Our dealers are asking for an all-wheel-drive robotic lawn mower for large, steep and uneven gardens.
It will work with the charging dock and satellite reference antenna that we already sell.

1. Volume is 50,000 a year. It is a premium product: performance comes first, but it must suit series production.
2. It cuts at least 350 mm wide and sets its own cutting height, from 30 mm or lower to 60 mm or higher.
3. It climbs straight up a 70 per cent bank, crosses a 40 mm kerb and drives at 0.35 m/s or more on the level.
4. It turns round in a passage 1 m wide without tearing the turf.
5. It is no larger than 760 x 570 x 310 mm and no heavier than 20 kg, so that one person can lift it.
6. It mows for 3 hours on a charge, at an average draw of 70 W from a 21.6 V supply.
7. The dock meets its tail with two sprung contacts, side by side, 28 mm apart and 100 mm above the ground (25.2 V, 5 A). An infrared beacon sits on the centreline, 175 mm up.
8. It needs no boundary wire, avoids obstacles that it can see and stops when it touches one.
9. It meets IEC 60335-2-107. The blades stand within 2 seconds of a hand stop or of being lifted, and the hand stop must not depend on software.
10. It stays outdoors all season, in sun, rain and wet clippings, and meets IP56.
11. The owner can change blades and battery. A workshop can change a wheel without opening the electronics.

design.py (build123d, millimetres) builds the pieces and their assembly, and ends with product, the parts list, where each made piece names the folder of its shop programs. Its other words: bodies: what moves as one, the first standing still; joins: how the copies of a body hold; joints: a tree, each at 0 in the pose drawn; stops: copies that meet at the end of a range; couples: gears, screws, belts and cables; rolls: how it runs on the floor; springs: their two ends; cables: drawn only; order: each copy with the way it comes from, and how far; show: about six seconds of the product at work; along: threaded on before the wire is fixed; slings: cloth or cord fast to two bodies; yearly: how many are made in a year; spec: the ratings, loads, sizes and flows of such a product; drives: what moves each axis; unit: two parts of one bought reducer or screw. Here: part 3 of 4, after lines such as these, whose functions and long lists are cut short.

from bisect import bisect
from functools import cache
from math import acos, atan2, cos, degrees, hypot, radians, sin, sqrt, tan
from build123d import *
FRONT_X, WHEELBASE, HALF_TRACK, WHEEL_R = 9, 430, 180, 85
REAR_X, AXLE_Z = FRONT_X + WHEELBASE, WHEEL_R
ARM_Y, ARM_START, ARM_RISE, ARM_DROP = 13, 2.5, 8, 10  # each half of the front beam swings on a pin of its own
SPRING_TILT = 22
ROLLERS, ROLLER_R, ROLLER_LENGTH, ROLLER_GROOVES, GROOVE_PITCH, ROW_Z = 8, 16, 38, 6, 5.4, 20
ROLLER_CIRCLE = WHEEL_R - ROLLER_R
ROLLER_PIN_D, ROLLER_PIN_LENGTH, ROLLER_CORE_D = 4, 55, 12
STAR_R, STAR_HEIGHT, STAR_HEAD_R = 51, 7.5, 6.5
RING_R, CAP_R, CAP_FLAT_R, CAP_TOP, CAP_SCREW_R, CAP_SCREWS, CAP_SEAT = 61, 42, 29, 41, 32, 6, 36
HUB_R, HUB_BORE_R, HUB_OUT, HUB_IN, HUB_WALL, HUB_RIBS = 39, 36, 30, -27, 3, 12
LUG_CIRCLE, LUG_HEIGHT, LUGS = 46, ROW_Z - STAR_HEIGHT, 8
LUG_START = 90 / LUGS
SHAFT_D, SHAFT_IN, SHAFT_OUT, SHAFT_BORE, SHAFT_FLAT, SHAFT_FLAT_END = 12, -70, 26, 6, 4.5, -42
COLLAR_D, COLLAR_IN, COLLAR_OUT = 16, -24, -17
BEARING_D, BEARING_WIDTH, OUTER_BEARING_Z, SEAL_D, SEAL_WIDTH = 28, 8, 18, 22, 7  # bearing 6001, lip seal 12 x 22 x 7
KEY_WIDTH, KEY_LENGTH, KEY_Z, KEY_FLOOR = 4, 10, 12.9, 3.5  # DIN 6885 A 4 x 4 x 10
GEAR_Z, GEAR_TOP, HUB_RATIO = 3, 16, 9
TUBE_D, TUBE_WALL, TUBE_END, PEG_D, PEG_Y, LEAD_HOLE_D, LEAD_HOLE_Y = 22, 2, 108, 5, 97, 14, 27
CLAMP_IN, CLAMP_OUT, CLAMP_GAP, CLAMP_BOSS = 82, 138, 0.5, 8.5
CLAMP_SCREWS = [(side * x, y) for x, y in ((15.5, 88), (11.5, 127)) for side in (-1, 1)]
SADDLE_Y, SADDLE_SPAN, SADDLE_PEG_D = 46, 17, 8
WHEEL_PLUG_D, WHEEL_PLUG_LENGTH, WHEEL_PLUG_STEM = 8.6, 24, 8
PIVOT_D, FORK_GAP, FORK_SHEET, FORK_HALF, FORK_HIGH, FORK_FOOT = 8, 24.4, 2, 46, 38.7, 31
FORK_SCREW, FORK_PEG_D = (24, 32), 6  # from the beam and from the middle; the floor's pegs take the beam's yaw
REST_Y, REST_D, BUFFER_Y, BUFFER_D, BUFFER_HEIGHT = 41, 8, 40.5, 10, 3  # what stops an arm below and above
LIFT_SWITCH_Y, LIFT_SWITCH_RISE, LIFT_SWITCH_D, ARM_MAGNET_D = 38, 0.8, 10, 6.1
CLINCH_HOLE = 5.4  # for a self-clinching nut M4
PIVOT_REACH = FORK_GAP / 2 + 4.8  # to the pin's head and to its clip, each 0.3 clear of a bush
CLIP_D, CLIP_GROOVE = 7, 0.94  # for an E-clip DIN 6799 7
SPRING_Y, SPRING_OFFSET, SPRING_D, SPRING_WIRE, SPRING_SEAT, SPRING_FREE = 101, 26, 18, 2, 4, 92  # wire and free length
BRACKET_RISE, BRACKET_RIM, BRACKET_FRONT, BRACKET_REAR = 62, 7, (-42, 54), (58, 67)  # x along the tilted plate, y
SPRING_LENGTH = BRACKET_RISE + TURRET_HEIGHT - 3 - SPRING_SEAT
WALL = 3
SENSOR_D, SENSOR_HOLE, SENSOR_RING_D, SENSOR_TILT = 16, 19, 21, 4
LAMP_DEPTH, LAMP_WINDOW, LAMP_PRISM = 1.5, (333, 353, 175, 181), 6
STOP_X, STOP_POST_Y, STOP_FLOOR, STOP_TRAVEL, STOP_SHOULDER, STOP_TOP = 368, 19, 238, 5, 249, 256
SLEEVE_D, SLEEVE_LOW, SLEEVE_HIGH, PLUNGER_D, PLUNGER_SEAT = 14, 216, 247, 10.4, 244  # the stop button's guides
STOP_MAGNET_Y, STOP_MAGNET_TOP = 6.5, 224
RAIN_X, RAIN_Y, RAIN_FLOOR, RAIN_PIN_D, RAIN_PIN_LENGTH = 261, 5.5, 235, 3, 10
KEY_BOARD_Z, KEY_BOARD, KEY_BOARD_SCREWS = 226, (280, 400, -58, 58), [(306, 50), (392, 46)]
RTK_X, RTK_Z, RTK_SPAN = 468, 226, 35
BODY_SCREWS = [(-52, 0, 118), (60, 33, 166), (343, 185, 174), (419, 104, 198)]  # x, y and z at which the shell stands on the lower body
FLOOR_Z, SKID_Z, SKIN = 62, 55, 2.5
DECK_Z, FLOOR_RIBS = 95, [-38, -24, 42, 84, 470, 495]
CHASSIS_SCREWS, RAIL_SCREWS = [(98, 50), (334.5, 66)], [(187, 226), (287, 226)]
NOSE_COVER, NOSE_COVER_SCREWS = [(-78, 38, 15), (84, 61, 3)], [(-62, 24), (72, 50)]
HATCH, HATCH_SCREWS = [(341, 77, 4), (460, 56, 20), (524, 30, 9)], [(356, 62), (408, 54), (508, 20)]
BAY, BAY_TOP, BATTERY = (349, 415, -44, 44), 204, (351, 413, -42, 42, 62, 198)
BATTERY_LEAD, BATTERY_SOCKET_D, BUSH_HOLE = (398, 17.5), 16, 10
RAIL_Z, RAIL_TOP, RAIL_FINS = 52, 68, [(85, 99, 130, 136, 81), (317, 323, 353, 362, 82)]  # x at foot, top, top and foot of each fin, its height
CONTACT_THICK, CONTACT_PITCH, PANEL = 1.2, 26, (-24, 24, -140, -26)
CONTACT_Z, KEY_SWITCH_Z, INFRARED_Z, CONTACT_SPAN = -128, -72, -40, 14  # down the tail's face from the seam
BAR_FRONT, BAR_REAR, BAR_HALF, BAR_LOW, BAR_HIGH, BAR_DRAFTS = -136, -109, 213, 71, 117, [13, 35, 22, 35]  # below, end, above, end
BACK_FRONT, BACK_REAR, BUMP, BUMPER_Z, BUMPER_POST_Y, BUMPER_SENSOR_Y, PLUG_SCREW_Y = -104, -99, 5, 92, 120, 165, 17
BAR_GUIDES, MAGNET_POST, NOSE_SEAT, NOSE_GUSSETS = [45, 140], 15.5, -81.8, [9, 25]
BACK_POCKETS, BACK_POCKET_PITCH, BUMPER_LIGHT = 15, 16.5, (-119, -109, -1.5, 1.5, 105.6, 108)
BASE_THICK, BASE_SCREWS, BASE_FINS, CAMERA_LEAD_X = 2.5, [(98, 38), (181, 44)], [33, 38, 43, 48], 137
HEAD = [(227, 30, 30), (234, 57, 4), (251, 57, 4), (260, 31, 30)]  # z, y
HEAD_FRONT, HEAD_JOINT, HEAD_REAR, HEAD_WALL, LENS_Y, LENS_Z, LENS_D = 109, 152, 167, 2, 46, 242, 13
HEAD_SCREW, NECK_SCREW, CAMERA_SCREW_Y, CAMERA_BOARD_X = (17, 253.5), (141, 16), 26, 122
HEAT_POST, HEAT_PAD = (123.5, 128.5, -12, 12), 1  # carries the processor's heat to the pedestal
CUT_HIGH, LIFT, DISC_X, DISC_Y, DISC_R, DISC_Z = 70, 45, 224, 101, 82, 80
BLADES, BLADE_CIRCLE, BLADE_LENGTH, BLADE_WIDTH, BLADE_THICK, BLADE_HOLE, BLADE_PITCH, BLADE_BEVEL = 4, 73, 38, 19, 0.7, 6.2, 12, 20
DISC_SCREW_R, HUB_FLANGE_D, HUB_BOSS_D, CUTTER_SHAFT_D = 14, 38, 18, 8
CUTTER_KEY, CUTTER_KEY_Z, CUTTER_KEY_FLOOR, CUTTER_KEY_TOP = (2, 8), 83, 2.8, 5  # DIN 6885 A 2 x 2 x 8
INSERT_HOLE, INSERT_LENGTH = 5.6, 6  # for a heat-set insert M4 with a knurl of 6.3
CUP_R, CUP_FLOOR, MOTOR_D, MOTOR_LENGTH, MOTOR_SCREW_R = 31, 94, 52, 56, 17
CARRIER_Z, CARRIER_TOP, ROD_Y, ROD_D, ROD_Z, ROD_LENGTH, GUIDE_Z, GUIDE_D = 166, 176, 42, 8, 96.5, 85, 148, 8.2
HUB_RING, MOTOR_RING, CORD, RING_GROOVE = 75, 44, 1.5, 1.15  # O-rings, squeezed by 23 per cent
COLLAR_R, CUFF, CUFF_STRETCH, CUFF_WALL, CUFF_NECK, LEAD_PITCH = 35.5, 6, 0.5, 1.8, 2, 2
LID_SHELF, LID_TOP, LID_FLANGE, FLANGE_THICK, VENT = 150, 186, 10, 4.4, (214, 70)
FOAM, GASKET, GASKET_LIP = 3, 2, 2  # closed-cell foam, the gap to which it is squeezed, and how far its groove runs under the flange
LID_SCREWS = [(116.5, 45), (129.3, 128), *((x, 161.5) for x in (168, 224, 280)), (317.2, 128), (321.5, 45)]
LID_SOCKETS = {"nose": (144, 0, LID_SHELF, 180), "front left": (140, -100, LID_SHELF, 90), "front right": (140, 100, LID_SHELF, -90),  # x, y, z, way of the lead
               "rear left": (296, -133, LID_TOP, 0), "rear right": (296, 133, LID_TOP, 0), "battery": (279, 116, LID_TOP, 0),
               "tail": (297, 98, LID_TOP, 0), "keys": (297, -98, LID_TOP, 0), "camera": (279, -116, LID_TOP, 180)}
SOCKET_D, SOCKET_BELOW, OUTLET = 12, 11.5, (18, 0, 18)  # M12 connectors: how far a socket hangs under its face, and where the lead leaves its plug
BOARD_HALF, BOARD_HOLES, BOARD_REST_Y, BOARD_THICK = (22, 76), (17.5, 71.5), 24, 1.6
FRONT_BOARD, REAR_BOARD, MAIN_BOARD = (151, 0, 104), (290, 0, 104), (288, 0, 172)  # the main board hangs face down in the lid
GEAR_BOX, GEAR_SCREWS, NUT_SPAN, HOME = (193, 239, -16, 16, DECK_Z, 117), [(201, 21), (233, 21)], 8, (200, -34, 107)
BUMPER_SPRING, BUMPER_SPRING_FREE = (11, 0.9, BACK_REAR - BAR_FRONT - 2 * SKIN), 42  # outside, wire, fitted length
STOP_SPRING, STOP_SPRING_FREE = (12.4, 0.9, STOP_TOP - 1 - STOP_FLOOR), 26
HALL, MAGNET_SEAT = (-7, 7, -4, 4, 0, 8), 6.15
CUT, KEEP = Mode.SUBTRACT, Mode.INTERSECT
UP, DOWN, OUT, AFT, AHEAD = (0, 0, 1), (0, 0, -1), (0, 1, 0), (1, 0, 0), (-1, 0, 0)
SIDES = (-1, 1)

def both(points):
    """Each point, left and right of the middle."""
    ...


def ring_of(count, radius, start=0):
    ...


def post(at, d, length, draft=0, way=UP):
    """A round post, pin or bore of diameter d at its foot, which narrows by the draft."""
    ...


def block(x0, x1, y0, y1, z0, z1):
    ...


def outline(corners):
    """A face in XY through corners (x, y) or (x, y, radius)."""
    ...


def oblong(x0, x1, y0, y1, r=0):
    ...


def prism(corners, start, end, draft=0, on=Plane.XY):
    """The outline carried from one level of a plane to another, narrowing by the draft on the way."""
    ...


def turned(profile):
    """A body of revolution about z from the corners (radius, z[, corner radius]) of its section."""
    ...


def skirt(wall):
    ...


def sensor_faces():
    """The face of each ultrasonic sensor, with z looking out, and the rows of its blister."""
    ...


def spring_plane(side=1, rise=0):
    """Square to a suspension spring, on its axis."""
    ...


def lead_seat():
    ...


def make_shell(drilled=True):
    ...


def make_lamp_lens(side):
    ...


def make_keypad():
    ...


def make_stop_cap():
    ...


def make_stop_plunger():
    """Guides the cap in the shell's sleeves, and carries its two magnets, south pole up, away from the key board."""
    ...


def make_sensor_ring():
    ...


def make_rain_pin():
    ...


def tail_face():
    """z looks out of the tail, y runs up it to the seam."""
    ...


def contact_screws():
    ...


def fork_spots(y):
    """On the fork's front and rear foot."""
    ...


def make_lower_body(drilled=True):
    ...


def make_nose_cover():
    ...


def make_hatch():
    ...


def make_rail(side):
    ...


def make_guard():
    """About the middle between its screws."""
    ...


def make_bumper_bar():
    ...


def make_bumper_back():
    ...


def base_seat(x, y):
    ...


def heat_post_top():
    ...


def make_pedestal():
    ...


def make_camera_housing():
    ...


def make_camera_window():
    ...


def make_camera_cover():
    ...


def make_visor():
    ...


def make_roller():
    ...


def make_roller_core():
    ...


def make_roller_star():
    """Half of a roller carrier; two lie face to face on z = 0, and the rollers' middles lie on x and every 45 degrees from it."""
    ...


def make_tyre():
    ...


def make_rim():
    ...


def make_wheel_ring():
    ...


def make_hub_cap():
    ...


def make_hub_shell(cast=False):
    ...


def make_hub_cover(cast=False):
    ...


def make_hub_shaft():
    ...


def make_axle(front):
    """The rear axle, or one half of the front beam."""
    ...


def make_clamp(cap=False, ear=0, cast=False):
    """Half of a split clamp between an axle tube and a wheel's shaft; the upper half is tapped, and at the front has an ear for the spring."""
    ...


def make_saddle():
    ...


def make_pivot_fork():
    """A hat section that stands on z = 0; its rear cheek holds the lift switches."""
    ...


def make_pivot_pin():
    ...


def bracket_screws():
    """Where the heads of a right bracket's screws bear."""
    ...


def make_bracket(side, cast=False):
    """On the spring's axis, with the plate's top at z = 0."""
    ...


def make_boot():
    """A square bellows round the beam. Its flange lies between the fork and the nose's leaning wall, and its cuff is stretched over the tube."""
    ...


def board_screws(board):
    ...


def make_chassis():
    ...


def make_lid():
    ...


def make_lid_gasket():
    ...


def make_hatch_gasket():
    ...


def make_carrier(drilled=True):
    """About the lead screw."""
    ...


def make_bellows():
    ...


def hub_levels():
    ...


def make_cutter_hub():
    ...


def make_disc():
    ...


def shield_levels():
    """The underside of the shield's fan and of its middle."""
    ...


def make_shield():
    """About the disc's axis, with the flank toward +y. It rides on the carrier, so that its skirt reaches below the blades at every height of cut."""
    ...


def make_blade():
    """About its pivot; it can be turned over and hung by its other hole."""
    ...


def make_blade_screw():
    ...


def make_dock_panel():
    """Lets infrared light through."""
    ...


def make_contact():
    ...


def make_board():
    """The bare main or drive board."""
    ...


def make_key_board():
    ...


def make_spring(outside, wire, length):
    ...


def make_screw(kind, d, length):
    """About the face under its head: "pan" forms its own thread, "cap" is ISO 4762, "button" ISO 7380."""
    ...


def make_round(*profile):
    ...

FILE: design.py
def make_sleeve(bore, outside, length, edge=0):
    return make_round(*oblong(bore / 2, outside / 2, 0, length, edge))


def make_box(*sizes):
    with BuildPart() as part:
        add(block(*sizes))
    return part.part


def make_pin(d, length):
    return make_round((0, 0), (0.4 * d, 0), (d / 2, 0.1 * d), (d / 2, length - 0.1 * d), (0.4 * d, length), (0, length))


def make_nut(d, flats, height):
    with BuildPart() as nut:
        with BuildSketch():
            RegularPolygon(flats / 2, 6, major_radius=False)
            Circle(d / 2, mode=CUT)
        extrude(amount=height)
    return nut.part


def make_e_clip():
    with BuildPart() as clip:
        with BuildSketch():
            Circle(CLIP_D)
            Circle(CLIP_D / 2, mode=CUT)
            add(outline(oblong(0, CLIP_D + 1, -3.1, 3.1)), mode=CUT)
        extrude(amount=0.9)
    return clip.part


def make_o_ring(bore):
    with BuildPart() as ring:
        Torus((bore + CORD) / 2, CORD / 2)
    return ring.part


def make_key(width, length):
    with BuildPart() as key:
        with BuildSketch():
            SlotOverall(length, width)
        extrude(amount=width)
    return key.part


def make_stator():
    with BuildPart() as stator:
        bore = SHAFT_D / 2 + 0.025
        add(turned([(bore, COLLAR_OUT), (15, COLLAR_OUT), (15, -7), (7.4, -7), (7.4, -4), (bore, -4)]))
        with PolarLocations(0, 18):
            add([block(14, 25.5, -2.4, 2.4, COLLAR_OUT - 2, -5), block(25, 26.7, -3.8, 3.8, COLLAR_OUT, -7)])
    return stator.part


def make_planets():
    with BuildPart() as carrier:
        add(turned([(6, 8), (10.5, 8), (10.5, 13.5), (24, 13.5), (24, 16.5), (8.4, 16.5), (8.4, OUTER_BEARING_Z), (6, OUTER_BEARING_Z)]))
        add([step for x, y in ring_of(3, 20, 30) for step in (post((x, y, 3), 24.8, 4.5), post((x, y, 7), 8.8, 7))])
        add(block(-KEY_WIDTH / 2, KEY_WIDTH / 2, 0, 7.7, 7.9, 19), mode=CUT)
    return carrier.part


def make_cutter_motor():
    base = CUP_FLOOR + 3
    with BuildPart() as motor:
        add(turned([(CUTTER_SHAFT_D / 2 + 0.05, CUP_FLOOR), (11, CUP_FLOOR), (11, base), (MOTOR_D / 2, base),
                    (MOTOR_D / 2, base + MOTOR_LENGTH, 3), (0, base + MOTOR_LENGTH), (0, base + MOTOR_LENGTH - 4),
                    (CUTTER_SHAFT_D / 2 + 0.05, base + MOTOR_LENGTH - 4), (CUTTER_SHAFT_D / 2 + 0.05, base + 46),
                    (13.1, base + 46), (13.1, base + 10), (CUTTER_SHAFT_D / 2 + 0.05, base + 10)]))
        add([post((x, y, base), 4, 8) for x, y in ring_of(4, MOTOR_SCREW_R, 45)], mode=CUT)
    return motor.part


def cutter_key_plane():
    return Plane((CUTTER_KEY_FLOOR, 0, CUTTER_KEY_Z), UP, AFT)


def shaft_end():
    """Just inside the hub, so that the end screw draws the hub against the shaft's shoulder; the key takes the torque."""
    return hub_levels()[0] + 0.5


def make_cutter_rotor():
    base, r, shoulder = CUP_FLOOR + 3, CUTTER_SHAFT_D / 2 - 0.01, hub_levels()[2]
    with BuildPart() as rotor:
        add(turned([(0, shaft_end()), (r - 0.4, shaft_end()), (r, shaft_end() + 0.4), (r, shoulder), (5.8, shoulder), (5.8, CUP_FLOOR - 0.5), (r, CUP_FLOOR - 0.5),
                    (r, base + 10.1), (12.6, base + 10.1), (12.6, base + 45.9), (r, base + 45.9), (r, base + 51), (0, base + 51)]))
        add([post((0, 0, shaft_end()), 4, 8), cutter_key_plane() * make_key(*CUTTER_KEY)], mode=CUT)
    return rotor.part


def make_lift_motor():
    x0, x1, y0, y1, z0, z1 = GEAR_BOX
    with BuildPart() as motor:
        add([prism(oblong(x0, x1, y0, y1, 3), z0, z1), post((x1 - 1, 0, z0 + 12.6), 24.4, 28, way=AFT)])
        for x, y in both(GEAR_SCREWS):
            add(block(x - 5, x + 5, 0, y * 1.22, z0, z0 + 2))
            add(post((x, y, z0), 3.2, 2), mode=CUT)
        add([post((DISC_X, 0, z0 + 3), 8.1, 20), post((DISC_X, 0, z0 + 7), 24.2, 8.2)], mode=CUT)
    return motor.part


def make_lift_nut():
    top = CARRIER_Z + 3
    with BuildPart() as nut:
        add(turned([(4.02, top - 6), (5.1, top - 6), (5.1, top), (11, top), (11, top + 3.5), (4.02, top + 3.5)]))
        add([post((0, side * NUT_SPAN, top), 3.3, 4) for side in SIDES], mode=CUT)
    return nut.part


def make_camera_module():
    with BuildPart() as module:
        add([block(CAMERA_BOARD_X, CAMERA_BOARD_X + BOARD_THICK, -53, 53, LENS_Z - 6.5, LENS_Z + 6.5),
             block(CAMERA_BOARD_X + 1, CAMERA_BOARD_X + 7, -19, 19, LENS_Z - 6.5, LENS_Z + 6.5)])
        for side in SIDES:
            lens = turned([(0, 0), (LENS_D / 2, 0), (LENS_D / 2, 12.4), (5, 12.4), (4, 11.2), (2.4, 12), (0, 12.3)])
            add(Plane((CAMERA_BOARD_X, side * LENS_Y, LENS_Z), z_dir=AHEAD) * lens)
            add(post((CAMERA_BOARD_X, side * CAMERA_SCREW_Y, LENS_Z), 3.2, 2, way=AFT), mode=CUT)
    return module.part


def make_rtk_receiver():
    with BuildPart() as receiver:
        add([prism(oblong(-6, 6, -RTK_SPAN - 5, RTK_SPAN + 5, 4), 0, 2), prism(oblong(-28, 28, -28, 28, 6), -10, 2), prism(oblong(-18, 18, -18, 18, 3), 2, 7)])
        add([post((0, side * RTK_SPAN, 0), 3.2, 2) for side in SIDES], mode=CUT)
    return receiver.part


def make_battery():
    x0, x1, y0, y1, z0, z1 = BATTERY
    with BuildPart() as battery:
        add(prism(oblong(x0, x1, y0, y1, 6), z0, z1))
        add([block(x0 + 8, x1 - 8, y - 3, y + 3, z1, BAY_TOP) for y in (-32, 0, 35)])  # foam pads
        add([block(x0 - 1.7, x1 + 1.7, -20, 20, z0 + 4, z0 + 18), block(x0 + 15, x1 - 15, y0 - 1.7, y1 + 1.7, z0 + 4, z0 + 18)])
        add(post((*BATTERY_LEAD, z1), 11.8, 4, 8))  # plug
    return battery.part


def make_lid_socket():
    """About the lid's outer face; it comes from inside."""
    r = SOCKET_D / 2
    return make_round((0, -SOCKET_BELOW), (5.5, -SOCKET_BELOW), (5.5, -SKIN - 3), (8.5, -SKIN - 3), (8.5, -SKIN), (r, -SKIN), (r, 10.5), (r - 0.5, 11), (0, 11))


def make_lead_plug():
    """Angled, with its lead toward +x."""
    reach, _, high = OUTLET
    with BuildPart() as plug:
        add([turned([(SOCKET_D / 2, 4), (7.5, 4), (7.5, 24, 3), (0, 24), (0, 11), (SOCKET_D / 2, 11)]), post((0, 0, high), 10, reach, 3, AFT)])
    return plug.part


def make_lift_switch():
    """About the outer face of the fork's cheek. In the middle of its end it sees 130 mT with the arm level, 25 mT on a climb of 38 degrees, and 10 mT with the arm hanging."""
    r = LIFT_SWITCH_D / 2
    return make_round((0, -FORK_SHEET), (r, -FORK_SHEET), (r, 0), (r + 1.5, 0), (r + 1.5, 1.5), (3.5, 1.5), (3, 8), (0, 8))


def make_key_switch():  # the key is drawn in one piece with it
    with BuildPart() as switch:
        add(turned([(0, -24), (8, -24), (8, 0), (10, 0), (10, 2), (7, 3), (0, 3)]))
        add(prism(oblong(-9, 9, -2, 2, 1.5), 2, 11))
    return switch.part


def make_ultrasonic_sensor():
    return make_round((0, 1), (SENSOR_D / 2, 1, 0.5), (SENSOR_D / 2, -WALL), (7, -WALL), (7, -12), (0, -12))


def make_magnet():
    return make_round((0, 0), (3, 0), (3, 3), (0, 3))


def make_cable_bush(bore, hole=BUSH_HOLE):
    r = hole / 2
    return make_round((bore / 2, -1.5), (r + 1.5, -1.5), (r + 1.5, 0), (r + 0.2, 0), (r + 0.2, 3.2), (r - 0.4, 4), (bore / 2, 4))


def make_battery_socket():
    """About the top of the bay's roof."""
    r = BATTERY_SOCKET_D / 2
    return make_round((0, -4.5), (6, -4.5), (6, -7.5), (6.6, -8), (r, -8), (r, RING_GROOVE), (r + 2, RING_GROOVE), (r + 2, 0), (11, 0), (11, 10, 2), (0, 10))


def make_wheel_plug():
    r, stem = WHEEL_PLUG_D / 2, SHAFT_BORE / 2 - 0.05
    return make_round((0, -WHEEL_PLUG_LENGTH), (3, -WHEEL_PLUG_LENGTH), (r, 5 - WHEEL_PLUG_LENGTH), (r, 0), (stem, 0), (stem, WHEEL_PLUG_STEM), (0, WHEEL_PLUG_STEM))


def make_cable_tie(r):
    with BuildPart() as tie:
        add([turned(oblong(r, r + 1.2, -1.8, 1.8)), block(r + 0.6, r + 5, -3.2, 3.2, -3.1, 3.1)])
    return tie.part


def make_vent_membrane():
    return make_round((0, 0), (6.5, 0), (6.5, 0.4), (0, 0.4))


def make_clinch_nut():
    return make_round((2, -0.9), (CLINCH_HOLE / 2, -0.9), (CLINCH_HOLE / 2, 0), (3.95, 0), (3.95, 2), (2, 2))


def make_pivot_bush():
    return make_round((4.02, -4.5), (4.7, -4.5), (5.02, -3.7), (5.02, 0), (7.5, 0), (7.5, 1), (4.02, 1))


def make_hub_rotor():
    return make_round((27.5, COLLAR_OUT), (33, COLLAR_OUT), (33, 0), (31, 0), (31, -4), (27.5, -4))


def make_sun_gear():
    return make_round((10.495, -4), (13, -4), (13, -2), (30.98, -2), (30.98, 0), (33, 0), (33, 2.5), (7.4, 2.5),
                      (7.4, 7.5), (6.2, 7.5), (6.2, 1.5), (9, 1.5), (9, 1), (10.495, 1))


def make_ring_gear():
    return make_round((33.2, GEAR_Z), (HUB_BORE_R + 0.049, GEAR_Z), (HUB_BORE_R + 0.049, GEAR_TOP, 0.5), (30, GEAR_TOP), (30, 13), (24.7, 13), (24.7, 8), (33.2, 8))


def make_shaft_seal():
    return make_round((7, 0), (11.1, 0, 0.5), (11.1, 7), (9.8, 7), (9.8, 1.5), (7.6, 1.5), (7.6, 6), (5.8, 5), (7, 3.5))


def make_lead_screw():
    return make_round((0, 3.1), (4, 3.1), (4, 7.1), (12, 7.1), (12, 15.1), (4, 15.1), (4, 86), (0, 86))


def make_insert():
    return make_round(*oblong(2, INSERT_HOLE / 2 + 0.02, -INSERT_LENGTH, 0))  # as it lies in the melt, without its knurl


# ---------------------------------------------------------------- places
def seat(at, way=UP):
    return Plane(tuple(at), z_dir=tuple(way)).location


def seats(spots, z, way=UP):
    return [seat((x, y, z), way) for x, y in spots]


def at_z(z):
    return Pos(0, 0, z)


def toward(place, way=UP):
    """A direction in a place's own frame, as it lies in the mower's."""
    return [round(v, 4) for v in (place * Pos(way)).position - place.position]


FLIP = Rot(180, 0, 0)
WHEEL_NAMES = ["front left", "front right", "rear left", "rear right"]
wheels = [Plane((x, side * HALF_TRACK, AXLE_Z), (-side, 0, 0), (0, side, 0)).location for x in (FRONT_X, REAR_X) for side in SIDES]
clamps = [Pos(x, 0, AXLE_Z) * Rot(0, -tilt, 0) * Rot(0, 0, 90 - 90 * side) for x, tilt in ((FRONT_X, SPRING_TILT), (REAR_X, 0)) for side in SIDES]
shafts = [clamp * Plane((0, HALF_TRACK, 0), AHEAD, OUT).location for clamp in clamps]
caps = [clamp * Rot(0, 180, 0) for clamp in clamps]
rows = [wheel * at_z(z) * Rot(0, 0, turn) for wheel in wheels[:2] for z, turn in ((-ROW_Z, 0), (ROW_Z, 180 / ROLLERS))]
rollers = [row * Rot(0, 0, 360 * k / ROLLERS) * Pos(ROLLER_CIRCLE, 0, 0) * Rot(90, 0, 0) for row in rows for k in range(ROLLERS)]
cutters = [Pos(DISC_X, side * DISC_Y, 0) * Rot(0, 0, turn) for side, turn in zip(SIDES, (0, 180 / BLADES))]
blades = [cutter * Rot(0, 0, 360 * k / BLADES) * Pos(BLADE_CIRCLE, 0, CUT_HIGH) for cutter in cutters for k in range(BLADES)]
sensors = [face.location for face, _ in sensor_faces()]
turrets = [spring_plane(side, BRACKET_RISE).location for side in SIDES]
halves = [Pos(FRONT_X, 0, AXLE_Z) * Rot(0, 0, 90 - 90 * side) for side in SIDES]
pivots, tail = [seat((FRONT_X, side * ARM_Y, AXLE_Z), AFT) for side in SIDES], tail_face().location
lift_switches = [seat((FRONT_X + FORK_GAP / 2 + FORK_SHEET, side * LIFT_SWITCH_Y, AXLE_Z + LIFT_SWITCH_RISE), AFT) for side in SIDES]
decks = [Pos(DISC_X, side * DISC_Y) * Rot(0, 0, 90 - 90 * side) for side in SIDES]
sockets = {name: Pos(x, y, z) * Rot(0, 0, turn) for name, (x, y, z, turn) in LID_SOCKETS.items()}
bumper_seats = [seat((NOSE_SEAT, side * PLUG_SCREW_Y, BUMPER_Z - 6), AFT) for side in SIDES]
bumper_posts = [seat((BACK_REAR, side * BUMPER_POST_Y, BUMPER_Z), AFT) for side in SIDES]


def lamp_places():
    """On the inside of the flank's skirt, behind each lamp's window."""
    x0, x1, z0, z1 = LAMP_WINDOW
    ray = Axis(((x0 + x1) / 2, 0, (z0 + z1) / 2), OUT)
    point, normal = max(skirt(WALL).find_intersection_points(ray), key=lambda found: found[0].Y)
    return [Plane((point.X, side * point.Y, point.Z), (normal.Y, -side * normal.X, 0), (-normal.X, -side * normal.Y, -normal.Z)).location for side in SIDES]


def lug_seats(wheel, first, z):
    return [wheel * Pos(x, y, z) * (FLIP if z < 0 else Pos()) for x, y in ring_of(LUGS, LUG_CIRCLE, LUG_START)[first::2]]


lamps = lamp_places()
SCREWS = {  # by size, then by what they fasten
    "Screw 2.9 x 9.5": {
        "key board": seats(both(KEY_BOARD_SCREWS), KEY_BOARD_Z, DOWN),
        "receiver": seats(both([(RTK_X, RTK_SPAN)]), RTK_Z, DOWN),
        "stop cap": seats(both([(STOP_X, STOP_POST_Y)]), PLUNGER_SEAT, DOWN),
        "camera module": [seat((CAMERA_BOARD_X + BOARD_THICK, side * CAMERA_SCREW_Y, LENS_Z), AFT) for side in SIDES],
        "camera cover": [seat((HEAD_JOINT + HEAD_WALL, side * HEAD_SCREW[0], HEAD_SCREW[1]), AFT) for side in SIDES],
        "neck": seats(both([NECK_SCREW]), HEAD[0][0] + 0.6 - SKIN, DOWN),
        "drive boards": [place for board in (FRONT_BOARD, REAR_BOARD) for place in seats(board_screws(board), board[2] + BOARD_THICK)],
        "main board": seats(board_screws(MAIN_BOARD), MAIN_BOARD[2] - BOARD_THICK, DOWN),
        "lift nut": seats(both([(DISC_X, NUT_SPAN)]), CARRIER_Z + 6.5),
        "lift motor": seats(both(GEAR_SCREWS), DECK_Z + 2)},
    "Screw 3.5 x 13": {
        "pedestal": [seat((x, y, base_seat(x, y))) for x, y in both(BASE_SCREWS)],
        "brackets": [seat(at, DOWN) for at in both([tuple(at) for at in bracket_screws()])],
        "nose cover": seats(both(NOSE_COVER_SCREWS), FLOOR_Z - SKIN, DOWN),
        "hatch": seats(both(HATCH_SCREWS), FLOOR_Z - SKIN, DOWN),
        "lid": seats(both(LID_SCREWS), DECK_Z + FLANGE_THICK)},
    "Screw 3.5 x 16": {"chassis": seats(both(CHASSIS_SCREWS), SKID_Z, DOWN)},
    "Screw 4.2 x 13": {"shell": [seat((x, y, z - SKIN), DOWN) for x, y, z in both(BODY_SCREWS)], "bumper bar": [place * at_z(1) for place in bumper_posts]},
    "Screw 4.2 x 16": {"saddles": seats(both([(REAR_X + way * SADDLE_SPAN, SADDLE_Y) for way in SIDES]), AXLE_Z + 3.5)},
    "Screw 4.2 x 25": {"rails": seats(both(RAIL_SCREWS), RAIL_Z - SKIN, DOWN), "bumper": [place * at_z(1) for place in bumper_seats]},
    "Screw M3 x 10": {"contacts": [tail * Pos(u, v, SKIN + CONTACT_THICK) for u, v in contact_screws()]},

    "Screw M3 x 12": {f"{name} cap": [wheel * Pos(x, y, CAP_SEAT) for x, y in ring_of(CAP_SCREWS, CAP_SCREW_R)] for name, wheel in zip(WHEEL_NAMES, wheels)},
    "Screw M4 x 8": {
        "fork": seats(fork_spots(FORK_SCREW[1]), FLOOR_Z - 1, DOWN),
        "cutter motors": [deck * Pos(x, y, CUP_FLOOR) * FLIP for deck in decks for x, y in ring_of(4, MOTOR_SCREW_R, 45)[::2]],
        **{f"hub {k}": [cutter * at_z(hub_levels()[0] - 1) * FLIP] for k, cutter in enumerate(cutters, 1)},
        **{f"disc {k}": [cutter * Pos(x, y, DISC_Z) * FLIP for x, y in ring_of(3, DISC_SCREW_R, 60)] for k, cutter in enumerate(cutters, 1)}},
    "Screw M4 x 12": {"shields": [deck * Pos(x, y, shield_levels()[1]) * FLIP for deck in decks for x, y in ring_of(4, MOTOR_SCREW_R, 45)[1::2]]},
    "Screw M4 x 16": {f"{name} clamp": [cap * Pos(x, y, CLAMP_BOSS) for x, y in CLAMP_SCREWS] for name, cap in zip(WHEEL_NAMES, caps)},
    "Screw M4 x 25": {f"{name} {face}": lug_seats(wheel, first, z) for name, wheel in zip(WHEEL_NAMES[2:], wheels[2:])
                      for face, first, z in (("inside", 0, -LUG_HEIGHT), ("outside", 1, LUG_HEIGHT + 3))},
    "Screw M4 x 35": {f"{name} {face}": lug_seats(wheel, first, way * (ROW_Z + STAR_HEIGHT)) for name, wheel in zip(WHEEL_NAMES, wheels[:2])
                      for face, first, way in (("inside", 0, -1), ("outside", 1, 1))},
}


def placed(places, part):
    return [place * part for place in places]


def screw_copies(name, kind):
    d, length = (float(size.lstrip("M")) for size in name.split()[1::2])
    return placed([place for places in SCREWS[name].values() for place in places], make_screw(kind, d, length))


if __name__ == "__main__":
    bearing_places = [wheel * at_z(z) for wheel in wheels for z in (COLLAR_IN - BEARING_WIDTH, OUTER_BEARING_Z)]
    magnet_places = [*(seat((BAR_FRONT + SKIN + MAGNET_POST - 3, side * BUMPER_SENSOR_Y, BUMPER_Z), AFT) for side in SIDES),
                     *(Pos(STOP_X, side * STOP_MAGNET_Y, STOP_MAGNET_TOP - 3) for side in SIDES), Pos(*HOME[:2], CARRIER_Z - 3),
                     *(seat((FRONT_X + TUBE_D / 2 - 0.4, side * LIFT_SWITCH_Y, AXLE_Z), AHEAD) for side in SIDES)]
    grommet_places = [*seats(both([(FRONT_X, LEAD_HOLE_Y), (REAR_X, LEAD_HOLE_Y)]), AXLE_Z + TUBE_D / 2, DOWN),
                      *seats(both([(FRONT_X, LEAD_HOLE_Y)]), FLOOR_Z + WALL + FORK_HIGH + FORK_SHEET, DOWN)]
    hall_places = [*(Plane((BACK_REAR - SKIN, side * BUMPER_SENSOR_Y, BUMPER_Z), OUT, AHEAD).location for side in SIDES), Pos(HOME)]
    board = make_board()
    # gaskets, O-rings, tyres and cuffs are drawn at their free size, into what squeezes or stretches them
    assembly = Compound(children=[
        make_lower_body(),  # Lower body-1
        make_shell(),  # Shell-1
        make_chassis(),  # Chassis-1
        make_lid(),  # Lid-1
        at_z(DECK_Z + GASKET - FOAM) * make_lid_gasket(),  # Lid gasket-1
        make_nose_cover(),  # Nose cover-1
        make_hatch(),  # Battery hatch-1
        at_z(FLOOR_Z - GASKET) * make_hatch_gasket(),  # Hatch gasket-1
        make_rail(-1),  # Left rail-1
        make_rail(1),  # Right rail-1
        *placed([Pos((RAIL_SCREWS[0][0] + RAIL_SCREWS[1][0]) / 2, side * RAIL_SCREWS[0][1]) * Rot(0, 0, 90 - 90 * side) for side in SIDES], make_guard()),  # Blade guard
        make_lamp_lens(-1),  # Left lamp lens-1
        make_lamp_lens(1),  # Right lamp lens-1
        *placed(lamps, make_box(-13, 13, -5, 5, 0, 3)),  # Side lamp
        make_keypad(),  # Keypad-1
        at_z(KEY_BOARD_Z) * make_key_board(),  # Key board-1
        make_stop_cap(),  # Stop cap-1
        Pos(STOP_X, 0, STOP_FLOOR - 1) * make_spring(*STOP_SPRING),  # Stop spring-1
        make_stop_plunger(),  # Stop plunger-1
        *placed(seats(both([(RAIN_X, RAIN_Y)]), RAIN_FLOOR), make_rain_pin()),  # Rain electrode
        *placed(sensors, make_sensor_ring()),  # Sensor ring
        *placed(sensors, make_ultrasonic_sensor()),  # Ultrasonic sensor
        Pos(RTK_X, 0, RTK_Z) * make_rtk_receiver(),  # RTK receiver-1
        make_pedestal(),  # Camera pedestal-1
        make_camera_housing(),  # Camera housing-1
        make_camera_window(),  # Camera window-1
        make_camera_cover(),  # Camera cover-1
        make_visor(),  # Visor-1
        make_camera_module(),  # Stereo camera-1
        seat((HEAD_FRONT, 0, LENS_Z), AFT) * make_pin(3, CAMERA_BOARD_X - HEAD_FRONT),  # Light pipe-1
        make_box(*HEAT_POST, heat_post_top(), heat_post_top() + HEAT_PAD),  # Heat pad-1
        make_bumper_bar(),  # Bumper bar-1
        make_bumper_back(),  # Bumper back-1
        make_box(*BUMPER_LIGHT),  # Bumper light-1
        *placed([seat((BAR_FRONT + SKIN, side * BUMPER_POST_Y, BUMPER_Z), AFT) for side in SIDES], make_spring(*BUMPER_SPRING)),  # Bumper spring
        *placed([*bumper_posts, *bumper_seats], make_sleeve(4.3, 12, 1)),  # Bumper washer
        *placed(magnet_places, make_magnet()),  # Magnet
        *placed(hall_places, make_box(*HALL)),  # Hall switch
        *placed(lift_switches, make_lift_switch()),  # Lift switch
        tail * make_dock_panel(),  # Dock panel-1
        *placed([tail * Pos(side * CONTACT_SPAN, CONTACT_Z, SKIN) for side in SIDES], make_contact()),  # Charge contact
        *placed([tail * Pos(u, v, -WALL) * FLIP for u, v in contact_screws()], make_nut(3, 5.5, 2.4)),  # Nut M3
        tail * Pos(0, KEY_SWITCH_Z, SKIN) * make_key_switch(),  # Safety key switch-1
        tail * Pos(0, KEY_SWITCH_Z, -WALL) * FLIP * make_nut(16, 19, 3),  # Key switch nut-1
        tail * Pos(0, INFRARED_Z, -WALL) * make_box(-12, 12, -8, 8, -7, 0),  # Infrared receiver-1
        make_battery(),  # Battery-1
        Pos(*BATTERY_LEAD, BAY_TOP + SKIN) * make_battery_socket(),  # Battery socket-1
        Pos(*BATTERY_LEAD, BAY_TOP + SKIN + RING_GROOVE / 2) * make_o_ring(BATTERY_SOCKET_D),  # Socket ring-1
        Pos(*BATTERY_LEAD, BAY_TOP) * FLIP * make_nut(BATTERY_SOCKET_D, 19, 3),  # Battery socket nut-1
        *placed([Pos(CAMERA_LEAD_X, 0, HEAD[0][0] + 0.6 - SKIN), Pos(lead_seat())], make_cable_bush(4)),  # Cable bush
        *placed(grommet_places, make_cable_bush(10, LEAD_HOLE_D)),  # Axle grommet
        *placed([Pos(FRONT_BOARD), Pos(REAR_BOARD) * Rot(0, 0, 180)], board),  # Drive board
        Pos(MAIN_BOARD) * Rot(0, 180, 0) * board,  # Main board-1
        Pos(DISC_X - 10, 0, LID_TOP) * make_box(-25, 25, -20, 20, 0, 9),  # Radio module-1
        Pos(*VENT, LID_TOP) * make_vent_membrane(),  # Vent membrane-1
        *placed(sockets.values(), make_lid_socket()),  # Lid socket
        *placed(sockets.values(), make_nut(SOCKET_D, 14, 2.5)),  # Lid socket nut
        *placed(sockets.values(), make_lead_plug()),  # Lead plug
        Pos(FRONT_X, 0, FLOOR_Z + WALL) * make_pivot_fork(),  # Pivot fork-1
        *placed(seats(fork_spots(FORK_SCREW[1]), FLOOR_Z + WALL + FORK_SHEET), make_clinch_nut()),  # Clinch nut
        *placed(seats(fork_spots(FORK_SCREW[1]), FLOOR_Z, DOWN), make_sleeve(4.3, 12, 1)),  # Fork washer
        *placed(seats(both([(FRONT_X, BUFFER_Y)]), FLOOR_Z + WALL + FORK_HIGH), make_round(*oblong(0, BUFFER_D / 2, -BUFFER_HEIGHT, 0))),  # Arm buffer
        *placed([pivot * turn * at_z(-FORK_GAP / 2) for pivot in pivots for turn in (Pos(), FLIP)], make_pivot_bush()),  # Pivot bush
        *placed(pivots, make_pivot_pin()),  # Pivot pin
        *placed([Plane((FRONT_X - PIVOT_REACH - 0.92, side * ARM_Y, AXLE_Z), DOWN, AFT).location for side in SIDES], make_e_clip()),  # E-clip
        *placed(halves, make_axle(True)),  # Front beam
        Pos(REAR_X, 0, AXLE_Z) * make_axle(False),  # Rear axle-1
        *placed(seats(both([(REAR_X, SADDLE_Y)]), AXLE_Z), make_saddle()),  # Axle saddle
        *placed(halves, make_boot()),  # Beam boot
        clamps[0] * make_clamp(ear=-1),  # Left spring clamp-1
        clamps[1] * make_clamp(ear=1),  # Right spring clamp-1
        *placed(clamps[2:], make_clamp()),  # Rear clamp
        *placed(caps, make_clamp(cap=True)),  # Clamp cap
        *placed([spring_plane(side, SPRING_SEAT).location for side in SIDES], make_spring(SPRING_D, SPRING_WIRE, SPRING_LENGTH)),  # Suspension spring
        turrets[0] * make_bracket(-1),  # Left bracket-1
        turrets[1] * make_bracket(1),  # Right bracket-1
        *placed(shafts, make_hub_shaft()),  # Hub shaft
        *placed([shaft * Plane((0, KEY_FLOOR, KEY_Z), UP, OUT).location for shaft in shafts], make_key(KEY_WIDTH, KEY_LENGTH)),  # Shaft key
        *placed(shafts, make_stator()),  # Hub stator
        *placed(shafts, make_hub_rotor()),  # Hub rotor
        *placed(shafts, make_sun_gear()),  # Sun gear
        *placed(shafts, make_planets()),  # Planet carrier
        *placed(wheels, make_ring_gear()),  # Ring gear
        *placed(bearing_places, make_sleeve(SHAFT_D, 17.1, BEARING_WIDTH, 0.3)),  # Wheel bearing inner ring
        *placed(bearing_places, make_sleeve(17.2, BEARING_D, BEARING_WIDTH, 0.3)),  # Wheel bearing outer ring
        *placed([wheel * at_z(-4) for wheel in wheels], make_sleeve(SHAFT_D, 14.9, 5)),  # Rotor bearing inner ring
        *placed([wheel * at_z(-4) for wheel in wheels], make_sleeve(15, 21, 5)),  # Rotor bearing outer ring
        *placed([wheel * at_z(COLLAR_IN - BEARING_WIDTH - 0.5 - SEAL_WIDTH) for wheel in wheels], make_shaft_seal()),  # Shaft seal
        *placed([wheel * at_z(RING_GROOVE / 2) for wheel in wheels], make_o_ring(HUB_RING)),  # O-ring
        *placed([wheel * at_z(SHAFT_IN) for wheel in wheels], make_wheel_plug()),  # Wheel plug
        *placed(wheels, make_hub_shell()),  # Hub shell
        *placed(wheels, make_hub_cover()),  # Hub cover
        *placed([row * turn for row in rows for turn in (Pos(), FLIP)], make_roller_star()),  # Roller star
        *placed(rollers, make_roller()),  # Roller
        *placed(rollers, make_roller_core()),  # Roller core
        *placed([place * at_z(-ROLLER_PIN_LENGTH / 2) for place in rollers], make_pin(ROLLER_PIN_D, ROLLER_PIN_LENGTH)),  # Roller pin
        *placed(wheels[2:], make_rim()),  # Rear rim
        *placed(wheels[2:], make_tyre()),  # Tyre
        *placed(wheels, make_wheel_ring()),  # Wheel ring
        *placed(wheels, make_hub_cap()),  # Hub cap
        Pos(DISC_X, 0, 0) * make_carrier(),  # Lift carrier-1
        *placed(seats(both([(DISC_X, ROD_Y)]), ROD_Z), make_pin(ROD_D, ROD_LENGTH)),  # Guide rod
        *placed(cutters, make_bellows()),  # Lift bellows
        *placed(seats(both([(DISC_X, DISC_Y)]), DECK_Z + 3.5), make_cable_tie(COLLAR_R + 0.9)),  # Lower tie
        *placed(seats(both([(DISC_X, DISC_Y)]), CARRIER_Z - 3.1), make_cable_tie(CUP_R + 0.9)),  # Upper tie
        make_lift_motor(),  # Lift motor-1
        Pos(DISC_X, 0, DECK_Z) * make_lead_screw(),  # Lead screw-1
        Pos(DISC_X, 0, 0) * make_lift_nut(),  # Lead nut-1
        *placed([Pos(DISC_X, side * DISC_Y) for side in SIDES], make_cutter_motor()),  # Cutter motor
        *placed([cutter * at_z(CUP_FLOOR + 3 - RING_GROOVE / 2) for cutter in cutters], make_o_ring(MOTOR_RING)),  # Motor ring
        *placed(cutters, make_cutter_rotor()),  # Cutter rotor
        *placed(cutters, make_cutter_hub()),  # Cutter hub
        *placed([cutter * cutter_key_plane().location for cutter in cutters], make_key(*CUTTER_KEY)),  # Cutter key
        *placed([cutter * at_z(hub_levels()[0] - 1) for cutter in cutters], make_sleeve(4.3, 12, 1)),  # Hub washer
        *placed(decks, make_shield()),  # Disc shield
        *placed(cutters, make_disc()),  # Cutting disc
        *placed([blade * at_z(2) * FLIP for blade in blades], make_insert()),  # Insert M4
        *placed([blade * at_z(1.2) for blade in blades], make_sleeve(4.3, 9, 0.8)),  # Blade washer
        *placed(blades, make_blade()),  # Blade
        *placed([blade * at_z(-0.2) * FLIP for blade in blades], make_blade_screw()),  # Blade screw
        *screw_copies("Screw 2.9 x 9.5", "pan"),  # Screw 2.9 x 9.5
        *screw_copies("Screw 3.5 x 13", "pan"),  # Screw 3.5 x 13
        *screw_copies("Screw 3.5 x 16", "pan"),  # Screw 3.5 x 16
        *screw_copies("Screw 4.2 x 13", "pan"),  # Screw 4.2 x 13
        *screw_copies("Screw 4.2 x 16", "pan"),  # Screw 4.2 x 16
        *screw_copies("Screw 4.2 x 25", "pan"),  # Screw 4.2 x 25
        *screw_copies("Screw M3 x 10", "button"),  # Screw M3 x 10
        *screw_copies("Screw M3 x 12", "cap"),  # Screw M3 x 12
        *screw_copies("Screw M4 x 8", "button"),  # Screw M4 x 8
        *screw_copies("Screw M4 x 12", "button"),  # Screw M4 x 12
        *screw_copies("Screw M4 x 16", "cap"),  # Screw M4 x 16
        *screw_copies("Screw M4 x 25", "button"),  # Screw M4 x 25
        *screw_copies("Screw M4 x 35", "button"),  # Screw M4 x 35
    ])


# ---------------------------------------------------------------- the product
def made(folder, material, finish, **more):
    return {"folder": folder, "material": material, "finish": finish, **more}


def bought(name, finish, material, grams, **more):
    return {"bought": name, "finish": finish, "material": material, "grams": grams, **more}


def thread(d, pitch, start, end, male=False):
    return {"male": male, "d": d, "pitch": pitch, "from": list(start), "to": list(end)}


def copies(name, count, group=0):
    """The names of so many copies, from the first or a later group of that size."""
    return [f"{name}-{count * group + n + 1}" for n in range(count)]


def screw_list(job):
    for name, jobs in SCREWS.items():
        if job in jobs:
            before = sum(len(jobs[other]) for other in list(jobs)[:list(jobs).index(job)])
            return [(f"{name}-{before + n + 1}", place) for n, place in enumerate(jobs[job])]


def screws(*jobs):
    return [copy for job in jobs for copy, _ in screw_list(job)]


def put(names, way=UP, travel=40):
    return {"put": [names] if isinstance(names, str) else names, "from": list(way), "travel": travel}


def drive_in(job, travel=20):
    return put(screws(job), toward(screw_list(job)[0][1]), travel)


def group(name, first, *steps):
    return {"group": name, "steps": [{"put": [first] if isinstance(first, str) else first}, *steps]}


def point(place, at=(0, 0, 0)):
    return [round(v, 3) for v in (place * Pos(at)).position]


def hinge(name, on, place, **more):
    return {"name": name, "type": "hinge", "on": on, "moves": name, "at": point(place), "axis": toward(place), **more}


WHITE, PALE, BLACK, DARK, METAL = "#f4f4f4 plastic", "#dedede plastic", "#1d1d1f plastic", "#2e2f31 plastic", "#707274 paint"
RUBBER, STEEL, STAINLESS, CAST = "#2a2a2b rubber", "steel", "stainless steel", "aluminium A380"
A2 = {"finish": STAINLESS, "material": "stainless steel 304"}  # the machine screws' locking patches aren't drawn
HUB_MOTOR = "frameless brushless outrunner motor 66 x 13, 24 V 60 W, 0.5 N m, 1 N m peak, with three Hall sensors"
REDUCER = "planetary reducer set 9:1 with stepped planets, 72 x 18, 10 N m"
LIFT_MOTOR = "worm gear motor 24 V 5 W with pulse counter, Tr8x2 lead screw and nut, 150 N"
CUTTER_MOTOR = "brushless motor 52 x 56, 24 V 45 W, 3000 rpm, with Hall sensors, thermistor, shaft seal and keyed shaft"
PIECES = {
    "Shell": made("shell", "ASA", WHITE),
    "Lower body": made("lower_body", "ASA", PALE),
    "Chassis": made("chassis", "PC-ABS", DARK),
    "Lid": made("lid", "PC-ABS V0", DARK),
    "Lid gasket": made("lid_gasket", "foam", RUBBER),
    "Nose cover": made("nose_cover", "PC-ABS", DARK),
    "Battery hatch": made("battery_hatch", "PC-ABS", DARK),
    "Hatch gasket": made("hatch_gasket", "foam", RUBBER),
    "Left rail": made("left_rail", "PP", DARK),
    "Right rail": made("right_rail", "PP", DARK),
    "Blade guard": made("blade_guard", "PP", DARK),
    "Left lamp lens": made("left_lamp_lens", "PC", "#e01212 plastic"),
    "Right lamp lens": made("right_lamp_lens", "PC", "#e01212 plastic"),
    "Keypad": made("keypad", "TPU", WHITE),
    "Stop cap": made("stop_cap", "PC", "#9c1f28 plastic"),
    "Stop plunger": made("stop_plunger", "acetal (POM)", WHITE),
    "Stop spring": made("stop_spring", "stainless steel 304", STAINLESS),
    "Rain electrode": made("rain_electrode", "stainless steel 304", STAINLESS),
    "Sensor ring": made("sensor_ring", "rubber EPDM", RUBBER),
    "Camera pedestal": made("camera_pedestal", CAST, METAL),
    "Camera housing": made("camera_housing", "PC-ABS", "#55575a plastic"),
    "Camera window": made("camera_window", "PC", "#08080a plastic"),
    "Camera cover": made("camera_cover", "PC-ABS", DARK),
    "Visor": made("visor", "ASA", WHITE),
    "Bumper bar": made("bumper_bar", "ASA", WHITE),
    "Bumper back": made("bumper_back", "PC-ABS", BLACK),
    "Bumper spring": made("bumper_spring", "stainless steel 304", STAINLESS),
    "Dock panel": made("dock_panel", "PC", BLACK),
    "Charge contact": made("charge_contact", "brass C260", "nickel"),
    "Key board": made("key_board", "FR4", "green"),
    "Drive board": made("drive_board", "FR4", "green"),
    "Main board": made("main_board", "FR4", "green"),
    "Pivot fork": made("pivot_fork", "galvanised steel DX51D", "zinc steel"),
    "Pivot pin": made("pivot_pin", "stainless steel 304", STAINLESS),
    "Front beam": made("front_beam", "stainless steel 304", STAINLESS),
    "Rear axle": made("rear_axle", "stainless steel 304", STAINLESS),
    "Axle saddle": made("axle_saddle", "PA6-GF30", BLACK),
    "Beam boot": made("beam_boot", "rubber EPDM", RUBBER),
    "Left spring clamp": made("left_spring_clamp", CAST, METAL),
    "Right spring clamp": made("right_spring_clamp", CAST, METAL),
    "Rear clamp": made("rear_clamp", CAST, METAL),
    "Clamp cap": made("clamp_cap", CAST, METAL),
    "Suspension spring": made("suspension_spring", "spring steel", "#b3202a paint"),
    "Left bracket": made("left_bracket", CAST, METAL),
    "Right bracket": made("right_bracket", CAST, METAL),
    "Hub shaft": made("hub_shaft", "stainless steel 303", STAINLESS),
    "Hub shell": made("hub_shell", CAST, "#2b2c2e paint"),
    "Hub cover": made("hub_cover", CAST, "#2b2c2e paint"),
    "Roller star": made("roller_star", "PA6-GF30", BLACK),
    "Roller": made("roller", "TPU", "#333335 rubber"),
    "Roller core": made("roller_core", "acetal (POM)", BLACK),
    "Rear rim": made("rear_rim", "PA6-GF30", BLACK),
    "Tyre": made("tyre", "rubber NR", RUBBER),
    "Wheel ring": made("wheel_ring", "ASA", WHITE),
    "Hub cap": made("hub_cap", "ASA", BLACK),
    "Lift carrier": made("lift_carrier", "PA6-GF30", BLACK),
    "Lift bellows": made("lift_bellows", "rubber EPDM", RUBBER),
    "Cutter hub": made("cutter_hub", "aluminium 6061-T6", "aluminium"),
    "Cutting disc": made("cutting_disc", "PA6-GF30", BLACK),
    "Disc shield": made("disc_shield", "PA6-GF30", BLACK),
    "Blade": made("blade", "stainless steel 420", STAINLESS),
    "Blade screw": made("blade_screw", "stainless steel 304", STAINLESS, threads=[thread(4, 0.7, (0, 0, -2.1), (0, 0, -7.4), male=True)]),
    "Hub stator": bought(HUB_MOTOR, "copper", "steel", 190),
    "Hub rotor": bought(HUB_MOTOR, STEEL, "steel", 105),
    "Sun gear": bought(REDUCER, STEEL, "steel", 95),
    "Planet carrier": bought(REDUCER, STEEL, "steel", 115),
    "Ring gear": bought(REDUCER, STEEL, "steel", 125),
    "Wheel bearing inner ring": bought("ball bearing 6001-2RS, 12 x 28 x 8", STEEL, "steel", 7),
    "Wheel bearing outer ring": bought("ball bearing 6001-2RS, 12 x 28 x 8", STEEL, "steel", 15),
    "Rotor bearing inner ring": bought("ball bearing 6801-2RS, 12 x 21 x 5", STEEL, "steel", 2),
    "Rotor bearing outer ring": bought("ball bearing 6801-2RS, 12 x 21 x 5", STEEL, "steel", 4),
    "Shaft seal": bought("rotary shaft seal 12 x 22 x 7, type A, nbr", RUBBER, "rubber NBR", 3),
    "O-ring": {"bought": f"ORING {HUB_RING}x{CORD}"},
    "Motor ring": {"bought": f"ORING {MOTOR_RING}x{CORD}"},
    "Socket ring": {"bought": f"ORING {BATTERY_SOCKET_D}x{CORD}"},
    "Wheel plug": bought("sealed plug and socket with a stem for potting, 8 poles, 30 V 6 A, IP67", BLACK, "PA6", 5),
    "Shaft key": bought("parallel key DIN 6885 A 4 x 4 x 10", STEEL, "steel", 1.2),
    "Roller pin": {"bought": f"ISO2338 {ROLLER_PIN_D}x{ROLLER_PIN_LENGTH}", **A2},
    "Guide rod": {"bought": f"ISO2338 {ROD_D}x{ROD_LENGTH}", **A2},
    "Pivot bush": bought("flanged composite bush 8 x 10 x 5.5, flange 15", "zinc steel", "steel", 1.8),
    "E-clip": {"bought": f"DIN6799 {CLIP_D}", **A2},
    "Lift motor": bought(LIFT_MOTOR, "zinc steel", "zinc", 150),
    "Lead screw": bought(LIFT_MOTOR, STAINLESS, "steel", 35),
    "Lead nut": bought(LIFT_MOTOR, "brass", "brass", 11),
    "Cutter motor": bought(CUTTER_MOTOR, "#232325 paint", "steel", 370,
                           threads=[thread(4, 0.7, (x, y, CUP_FLOOR + 3), (x, y, CUP_FLOOR + 11)) for x, y in ring_of(4, MOTOR_SCREW_R, 45)]),
    "Cutter rotor": bought(CUTTER_MOTOR, STEEL, "steel", 150, threads=[thread(4, 0.7, (0, 0, shaft_end()), (0, 0, shaft_end() + 8))]),
    "Cutter key": bought("parallel key DIN 6885 A 2 x 2 x 8", STEEL, "steel", 0.2),
    "Battery": bought("lithium-ion battery pack 21.6 V 10 Ah with protection board, thermistor and 30 A fuse", "#25364f plastic", "ABS", 1400),
    "Stereo camera": bought("stereo camera module with vision processor and status lamp, 5 V 3 W", "#0b0b0d plastic", "FR4", 45),
    "Light pipe": bought("light pipe 3 x 13", "#27d07a plastic", "PC", 0.1),
    "Ultrasonic sensor": bought("sealed ultrasonic distance sensor 16 mm, 40 kHz, 5 V, serial output", "#e4e4e4 plastic", "aluminium", 6),
    "RTK receiver": bought("RTK satellite receiver module with patch antenna, 5 V 1 W", "#b9b4a4 plastic", "FR4", 85),

    "Radio module": bought("4G, Wi-Fi, Bluetooth and LoRa radio module with antennas, 5 V 2 W", BLACK, "ABS", 30),
    "Vent membrane": bought("self-adhesive pressure vent, 13 mm, membrane on a PET ring", WHITE, "PET", 0.1),
    "Infrared receiver": bought("infrared docking receiver module, 5 V", BLACK, "ABS", 4),
    "Side lamp": bought("potted LED module, red, 5 V 0.2 W", "#e8e8e8 plastic", "PC", 1.5),
    "Bumper light": bought("potted LED light bar, green, 5 V 0.05 W", "#58e04c plastic", "PC", 0.2),
    "Hall switch": bought("potted Hall switch, 5 V, open collector, on at 22 mT, off at 16 mT", BLACK, "PA6", 2),
    "Lift switch": bought("potted Hall switch in a 10 mm barrel, 5 V, open collector, on at 22 mT, off at 16 mT", BLACK, "PA6", 2),
    "Heat pad": bought("thermal gap pad 24 x 5 x 1, 5 W/mK", "#8d97a3 rubber", "silicone", 0.3),
    "Arm buffer": bought("self-adhesive rubber buffer 10 x 3", RUBBER, "rubber EPDM", 0.3),
    "Magnet": {"bought": "MAGNET 6x3"},
    "Safety key switch": bought("sealed key switch 16 mm with removable key, 30 V 2 A", BLACK, "zinc",
                                24, threads=[thread(16, 1, (0, 0, 0), (0, 0, -12), male=True)]),
    "Key switch nut": bought("panel nut M16x1", "nickel", "brass", 3, threads=[thread(16, 1, (0, 0, 0), (0, 0, 3))]),
    # Y-coded (4 x 6 A and signals) for the wheels, L-coded (4 x 16 A) for battery and tail, A-coded for the rest; all are drawn alike
    "Lid socket": bought("sealed M12 panel socket for rear mounting, IP67, with O-ring, lead and board plug", "nickel", "brass", 16,
                         threads=[thread(SOCKET_D, 1, (0, 0, 11), (0, 0, -SKIN), male=True)]),
    "Lid socket nut": bought("panel nut M12x1", "nickel", "brass", 1.4, threads=[thread(SOCKET_D, 1, (0, 0, 0), (0, 0, 2.5))]),
    "Lead plug": bought("angled M12 plug with coupling nut, IP67, moulded on its lead", BLACK, "PA6", 14, threads=[thread(SOCKET_D, 1, (0, 0, 4), (0, 0, 11))]),
    "Insert M4": bought("brass heat-set insert M4 x 6, knurl 6.3, for a hole of 5.6", "brass", "brass", 0.7,
                        threads=[thread(4, 0.7, (0, 0, 0), (0, 0, -INSERT_LENGTH))]),
    "Blade washer": {"bought": "ISO7089 M4", **A2},
    "Cable bush": bought("slit rubber cable bush for a 10 mm hole, 4 mm cable", RUBBER, "rubber EPDM", 0.5),
    "Axle grommet": bought("slit push-in rubber grommet for a 14 mm hole, 10 mm bore", RUBBER, "rubber EPDM", 0.6),
    "Battery socket": bought("sealed blind-mate panel socket M16 with angled lead, 3 poles, 30 V 30 A", BLACK, "PA6", 9,
                             threads=[thread(BATTERY_SOCKET_D, 1, (0, 0, 0), (0, 0, -8), male=True)]),
    "Battery socket nut": bought("panel nut M16x1", "nickel", "brass", 3, threads=[thread(BATTERY_SOCKET_D, 1, (0, 0, 0), (0, 0, 3))]),
    **{name: bought("cable tie 3.6 x 300, nylon, 180 N", BLACK, "pa66", 1.4, flexible=True) for name in ("Lower tie", "Upper tie")},
    **{name: bought("large washer ISO 7093 M4", STAINLESS, "stainless steel 304", 0.8) for name in ("Bumper washer", "Fork washer", "Hub washer")},
    "Nut M3": {"bought": "ISO4032 M3", **A2},
    "Clinch nut": {"bought": "CLINCH M4"},
    **{f"Screw {d} x {length}": {"bought": f"TAPPING {d}x{length}", **A2} for d, length in ((2.9, 9.5), (3.5, 13), (3.5, 16), (4.2, 13), (4.2, 16), (4.2, 25))},
    **{f"Screw M{d} x {length}": {"bought": f"ISO4762 M{d}x{length}", **A2} for d, length in ((3, 12), (4, 16))},
    **{f"Screw M{d} x {length}": {"bought": f"ISO7380 M{d}x{length}", **A2} for d, length in ((3, 10), (4, 8), (4, 12), (4, 25), (4, 35))},
}
CLAMP_NAMES = ["Left spring clamp-1", "Right spring clamp-1", *copies("Rear clamp", 2)]
CUTTER_NAMES, ARM_NAMES = ["left disc", "right disc"], ["left arm", "right arm"]


def axle_end(k):
    """What stands still with one wheel's shaft."""
    return [CLAMP_NAMES[k], *(f"{name}-{k + 1}" for name in ("Clamp cap", "Axle grommet", "Hub shaft", "Wheel plug",
                                                             "Shaft key", "Hub stator", "Planet carrier", "Rotor bearing inner ring")),
            *copies("Wheel bearing inner ring", 2, k), *screws(f"{WHEEL_NAMES[k]} clamp")]


def wheel_copies(k):
    tread = [*copies("Roller star", 4, k), *copies("Roller pin", 2 * ROLLERS, k)] if k < 2 else [f"Rear rim-{k - 1}", f"Tyre-{k - 1}"]
    return [*(f"{name}-{k + 1}" for name in ("Hub shell", "Hub cover", "Ring gear", "Shaft seal", "O-ring", "Wheel ring", "Hub cap")),
            *copies("Wheel bearing outer ring", 2, k), *tread,
            *screws(*(f"{WHEEL_NAMES[k]} {job}" for job in ("inside", "outside", "cap")))]


BODIES = {
    "frame": ["Lower body-1"],
    **{name: [*(f"{piece}-{k + 1}" for piece in ("Front beam", "Pivot pin", "E-clip")), f"Magnet-{k + 6}", *axle_end(k)] for k, name in enumerate(ARM_NAMES)},
    **{f"{name} wheel": wheel_copies(k) for k, name in enumerate(WHEEL_NAMES)},
    **{f"{name} rotor": [f"{piece}-{k}" for piece in ("Sun gear", "Hub rotor", "Rotor bearing outer ring")] for k, name in enumerate(WHEEL_NAMES, 1)},
    **{f"roller {n}": [f"Roller-{n}", f"Roller core-{n}"] for n in range(1, len(rollers) + 1)},
    "lift": ["Lift carrier-1", "Lead nut-1", "Magnet-5", *copies("Cutter motor", 2), *copies("Motor ring", 2),
             *copies("Upper tie", 2), *copies("Disc shield", 2), *screws("lift nut", "cutter motors", "shields")],
    "lead screw": ["Lead screw-1"],
    **{name: [*(f"{piece}-{k + 1}" for piece in ("Cutting disc", "Cutter hub", "Cutter rotor", "Cutter key", "Hub washer")),
              *(copy for piece in ("Insert M4", "Blade washer", "Blade screw") for copy in copies(piece, BLADES, k)), *screws(f"disc {k + 1}", f"hub {k + 1}")]
       for k, name in enumerate(CUTTER_NAMES)},
    **{f"blade {n}": [f"Blade-{n}"] for n in range(1, len(blades) + 1)},
    "bumper": ["Bumper bar-1", *copies("Magnet", 2), *copies("Bumper washer", 2), *screws("bumper bar")],
    "stop button": ["Stop cap-1", "Stop plunger-1", *copies("Magnet", 2, 1), *screws("stop cap")],
}
JOINTS = [
    # the springs carry the nose on both arms, which follow uneven ground and drop when the mower is lifted
    *(hinge(name, "frame", seat(pivot.position, (side, 0, 0)), range=[-ARM_DROP, ARM_RISE], lifted=True) for name, pivot, side in zip(ARM_NAMES, pivots, SIDES)),
    *(hinge(f"{name} {part}", ARM_NAMES[k] if k < 2 else "frame", seat(wheels[k].position, (0, -1, 0))) for k,
      name in enumerate(WHEEL_NAMES) for part in ("wheel", "rotor")),
    *(hinge(f"roller {n + 1}", f"{WHEEL_NAMES[n // (2 * ROLLERS)]} wheel", place) for n, place in enumerate(rollers)),
    {**hinge("lift", "frame", Pos(DISC_X, 0, CARRIER_Z), range=[-LIFT, 0]), "type": "slide"},
    hinge("lead screw", "frame", Pos(DISC_X, 0, DECK_Z)),
    *(hinge(name, "lift", place * at_z(DISC_Z)) for name, place in zip(CUTTER_NAMES, cutters)),
    *(hinge(f"blade {n + 1}", CUTTER_NAMES[n // BLADES], place) for n, place in enumerate(blades)),
    {**hinge("bumper", "frame", seat((BACK_REAR, 0, BUMPER_Z), AFT), range=[0, BUMP]), "type": "slide"},
    {**hinge("stop button", "frame", Pos(STOP_X, 0, STOP_FLOOR), range=[-STOP_TRAVEL, 0]), "type": "slide"},
]
JOINS = [
    *([copy, "Shell-1", "glue"] for copy in ("Left lamp lens-1", "Right lamp lens-1", "Keypad-1", *copies("Side lamp", 2))),
    *([copy, "Shell-1", "press"] for copy in (*copies("Rain electrode", 2), *copies("Sensor ring", 3))),
    *([f"Ultrasonic sensor-{n}", f"Sensor ring-{n}", "press"] for n in (1, 2, 3)),
    ["Camera window-1", "Camera housing-1", "glue"], ["Light pipe-1", "Camera housing-1", "glue"], ["Visor-1", "Camera housing-1", "snap"],
    *([copy, "Bumper back-1", "glue"] for copy in ("Bumper light-1", *copies("Hall switch", 2))),
    *([f"Magnet-{n}", holder, "glue"] for n, holder in ((1, "Bumper bar-1"), (2, "Bumper bar-1"), (5, "Lift carrier-1"), (6, "Front beam-1"), (7, "Front beam-2"))),
    *([copy, "Stop plunger-1", "press"] for copy in copies("Magnet", 2, 1)),
    *([copy, "Pivot fork-1", "glue"] for copy in (*copies("Lift switch", 2), *copies("Arm buffer", 2))), ["Heat pad-1", "Camera pedestal-1", "glue"],
    ["Hall switch-3", "Chassis-1", "glue"], ["Infrared receiver-1", "Lower body-1", "glue"],
    ["Radio module-1", "Lid-1", "glue"], ["Vent membrane-1", "Lid-1", "glue"],
    ["Hatch gasket-1", "Battery hatch-1", "glue"], ["Lid gasket-1", "Lid-1", "glue"],
    ["Camera cover-1", "Camera housing-1", "glue"], ["Stereo camera-1", "Camera housing-1", "glue"],
    *([f"Wheel plug-{k}", f"Hub shaft-{k}", "glue"] for k in (1, 2, 3, 4)),
    *([copy, "Pivot fork-1", "press"] for copy in (*copies("Pivot bush", 4), *copies("Clinch nut", 4))),
    *([f"E-clip-{n}", f"Pivot pin-{n}", "snap"] for n in (1, 2)),
    *([copy, "Lower body-1", "press"] for copy in copies("Beam boot", 2)), ["Cable bush-1", "Camera pedestal-1", "press"], ["Cable bush-2", "Shell-1", "press"],
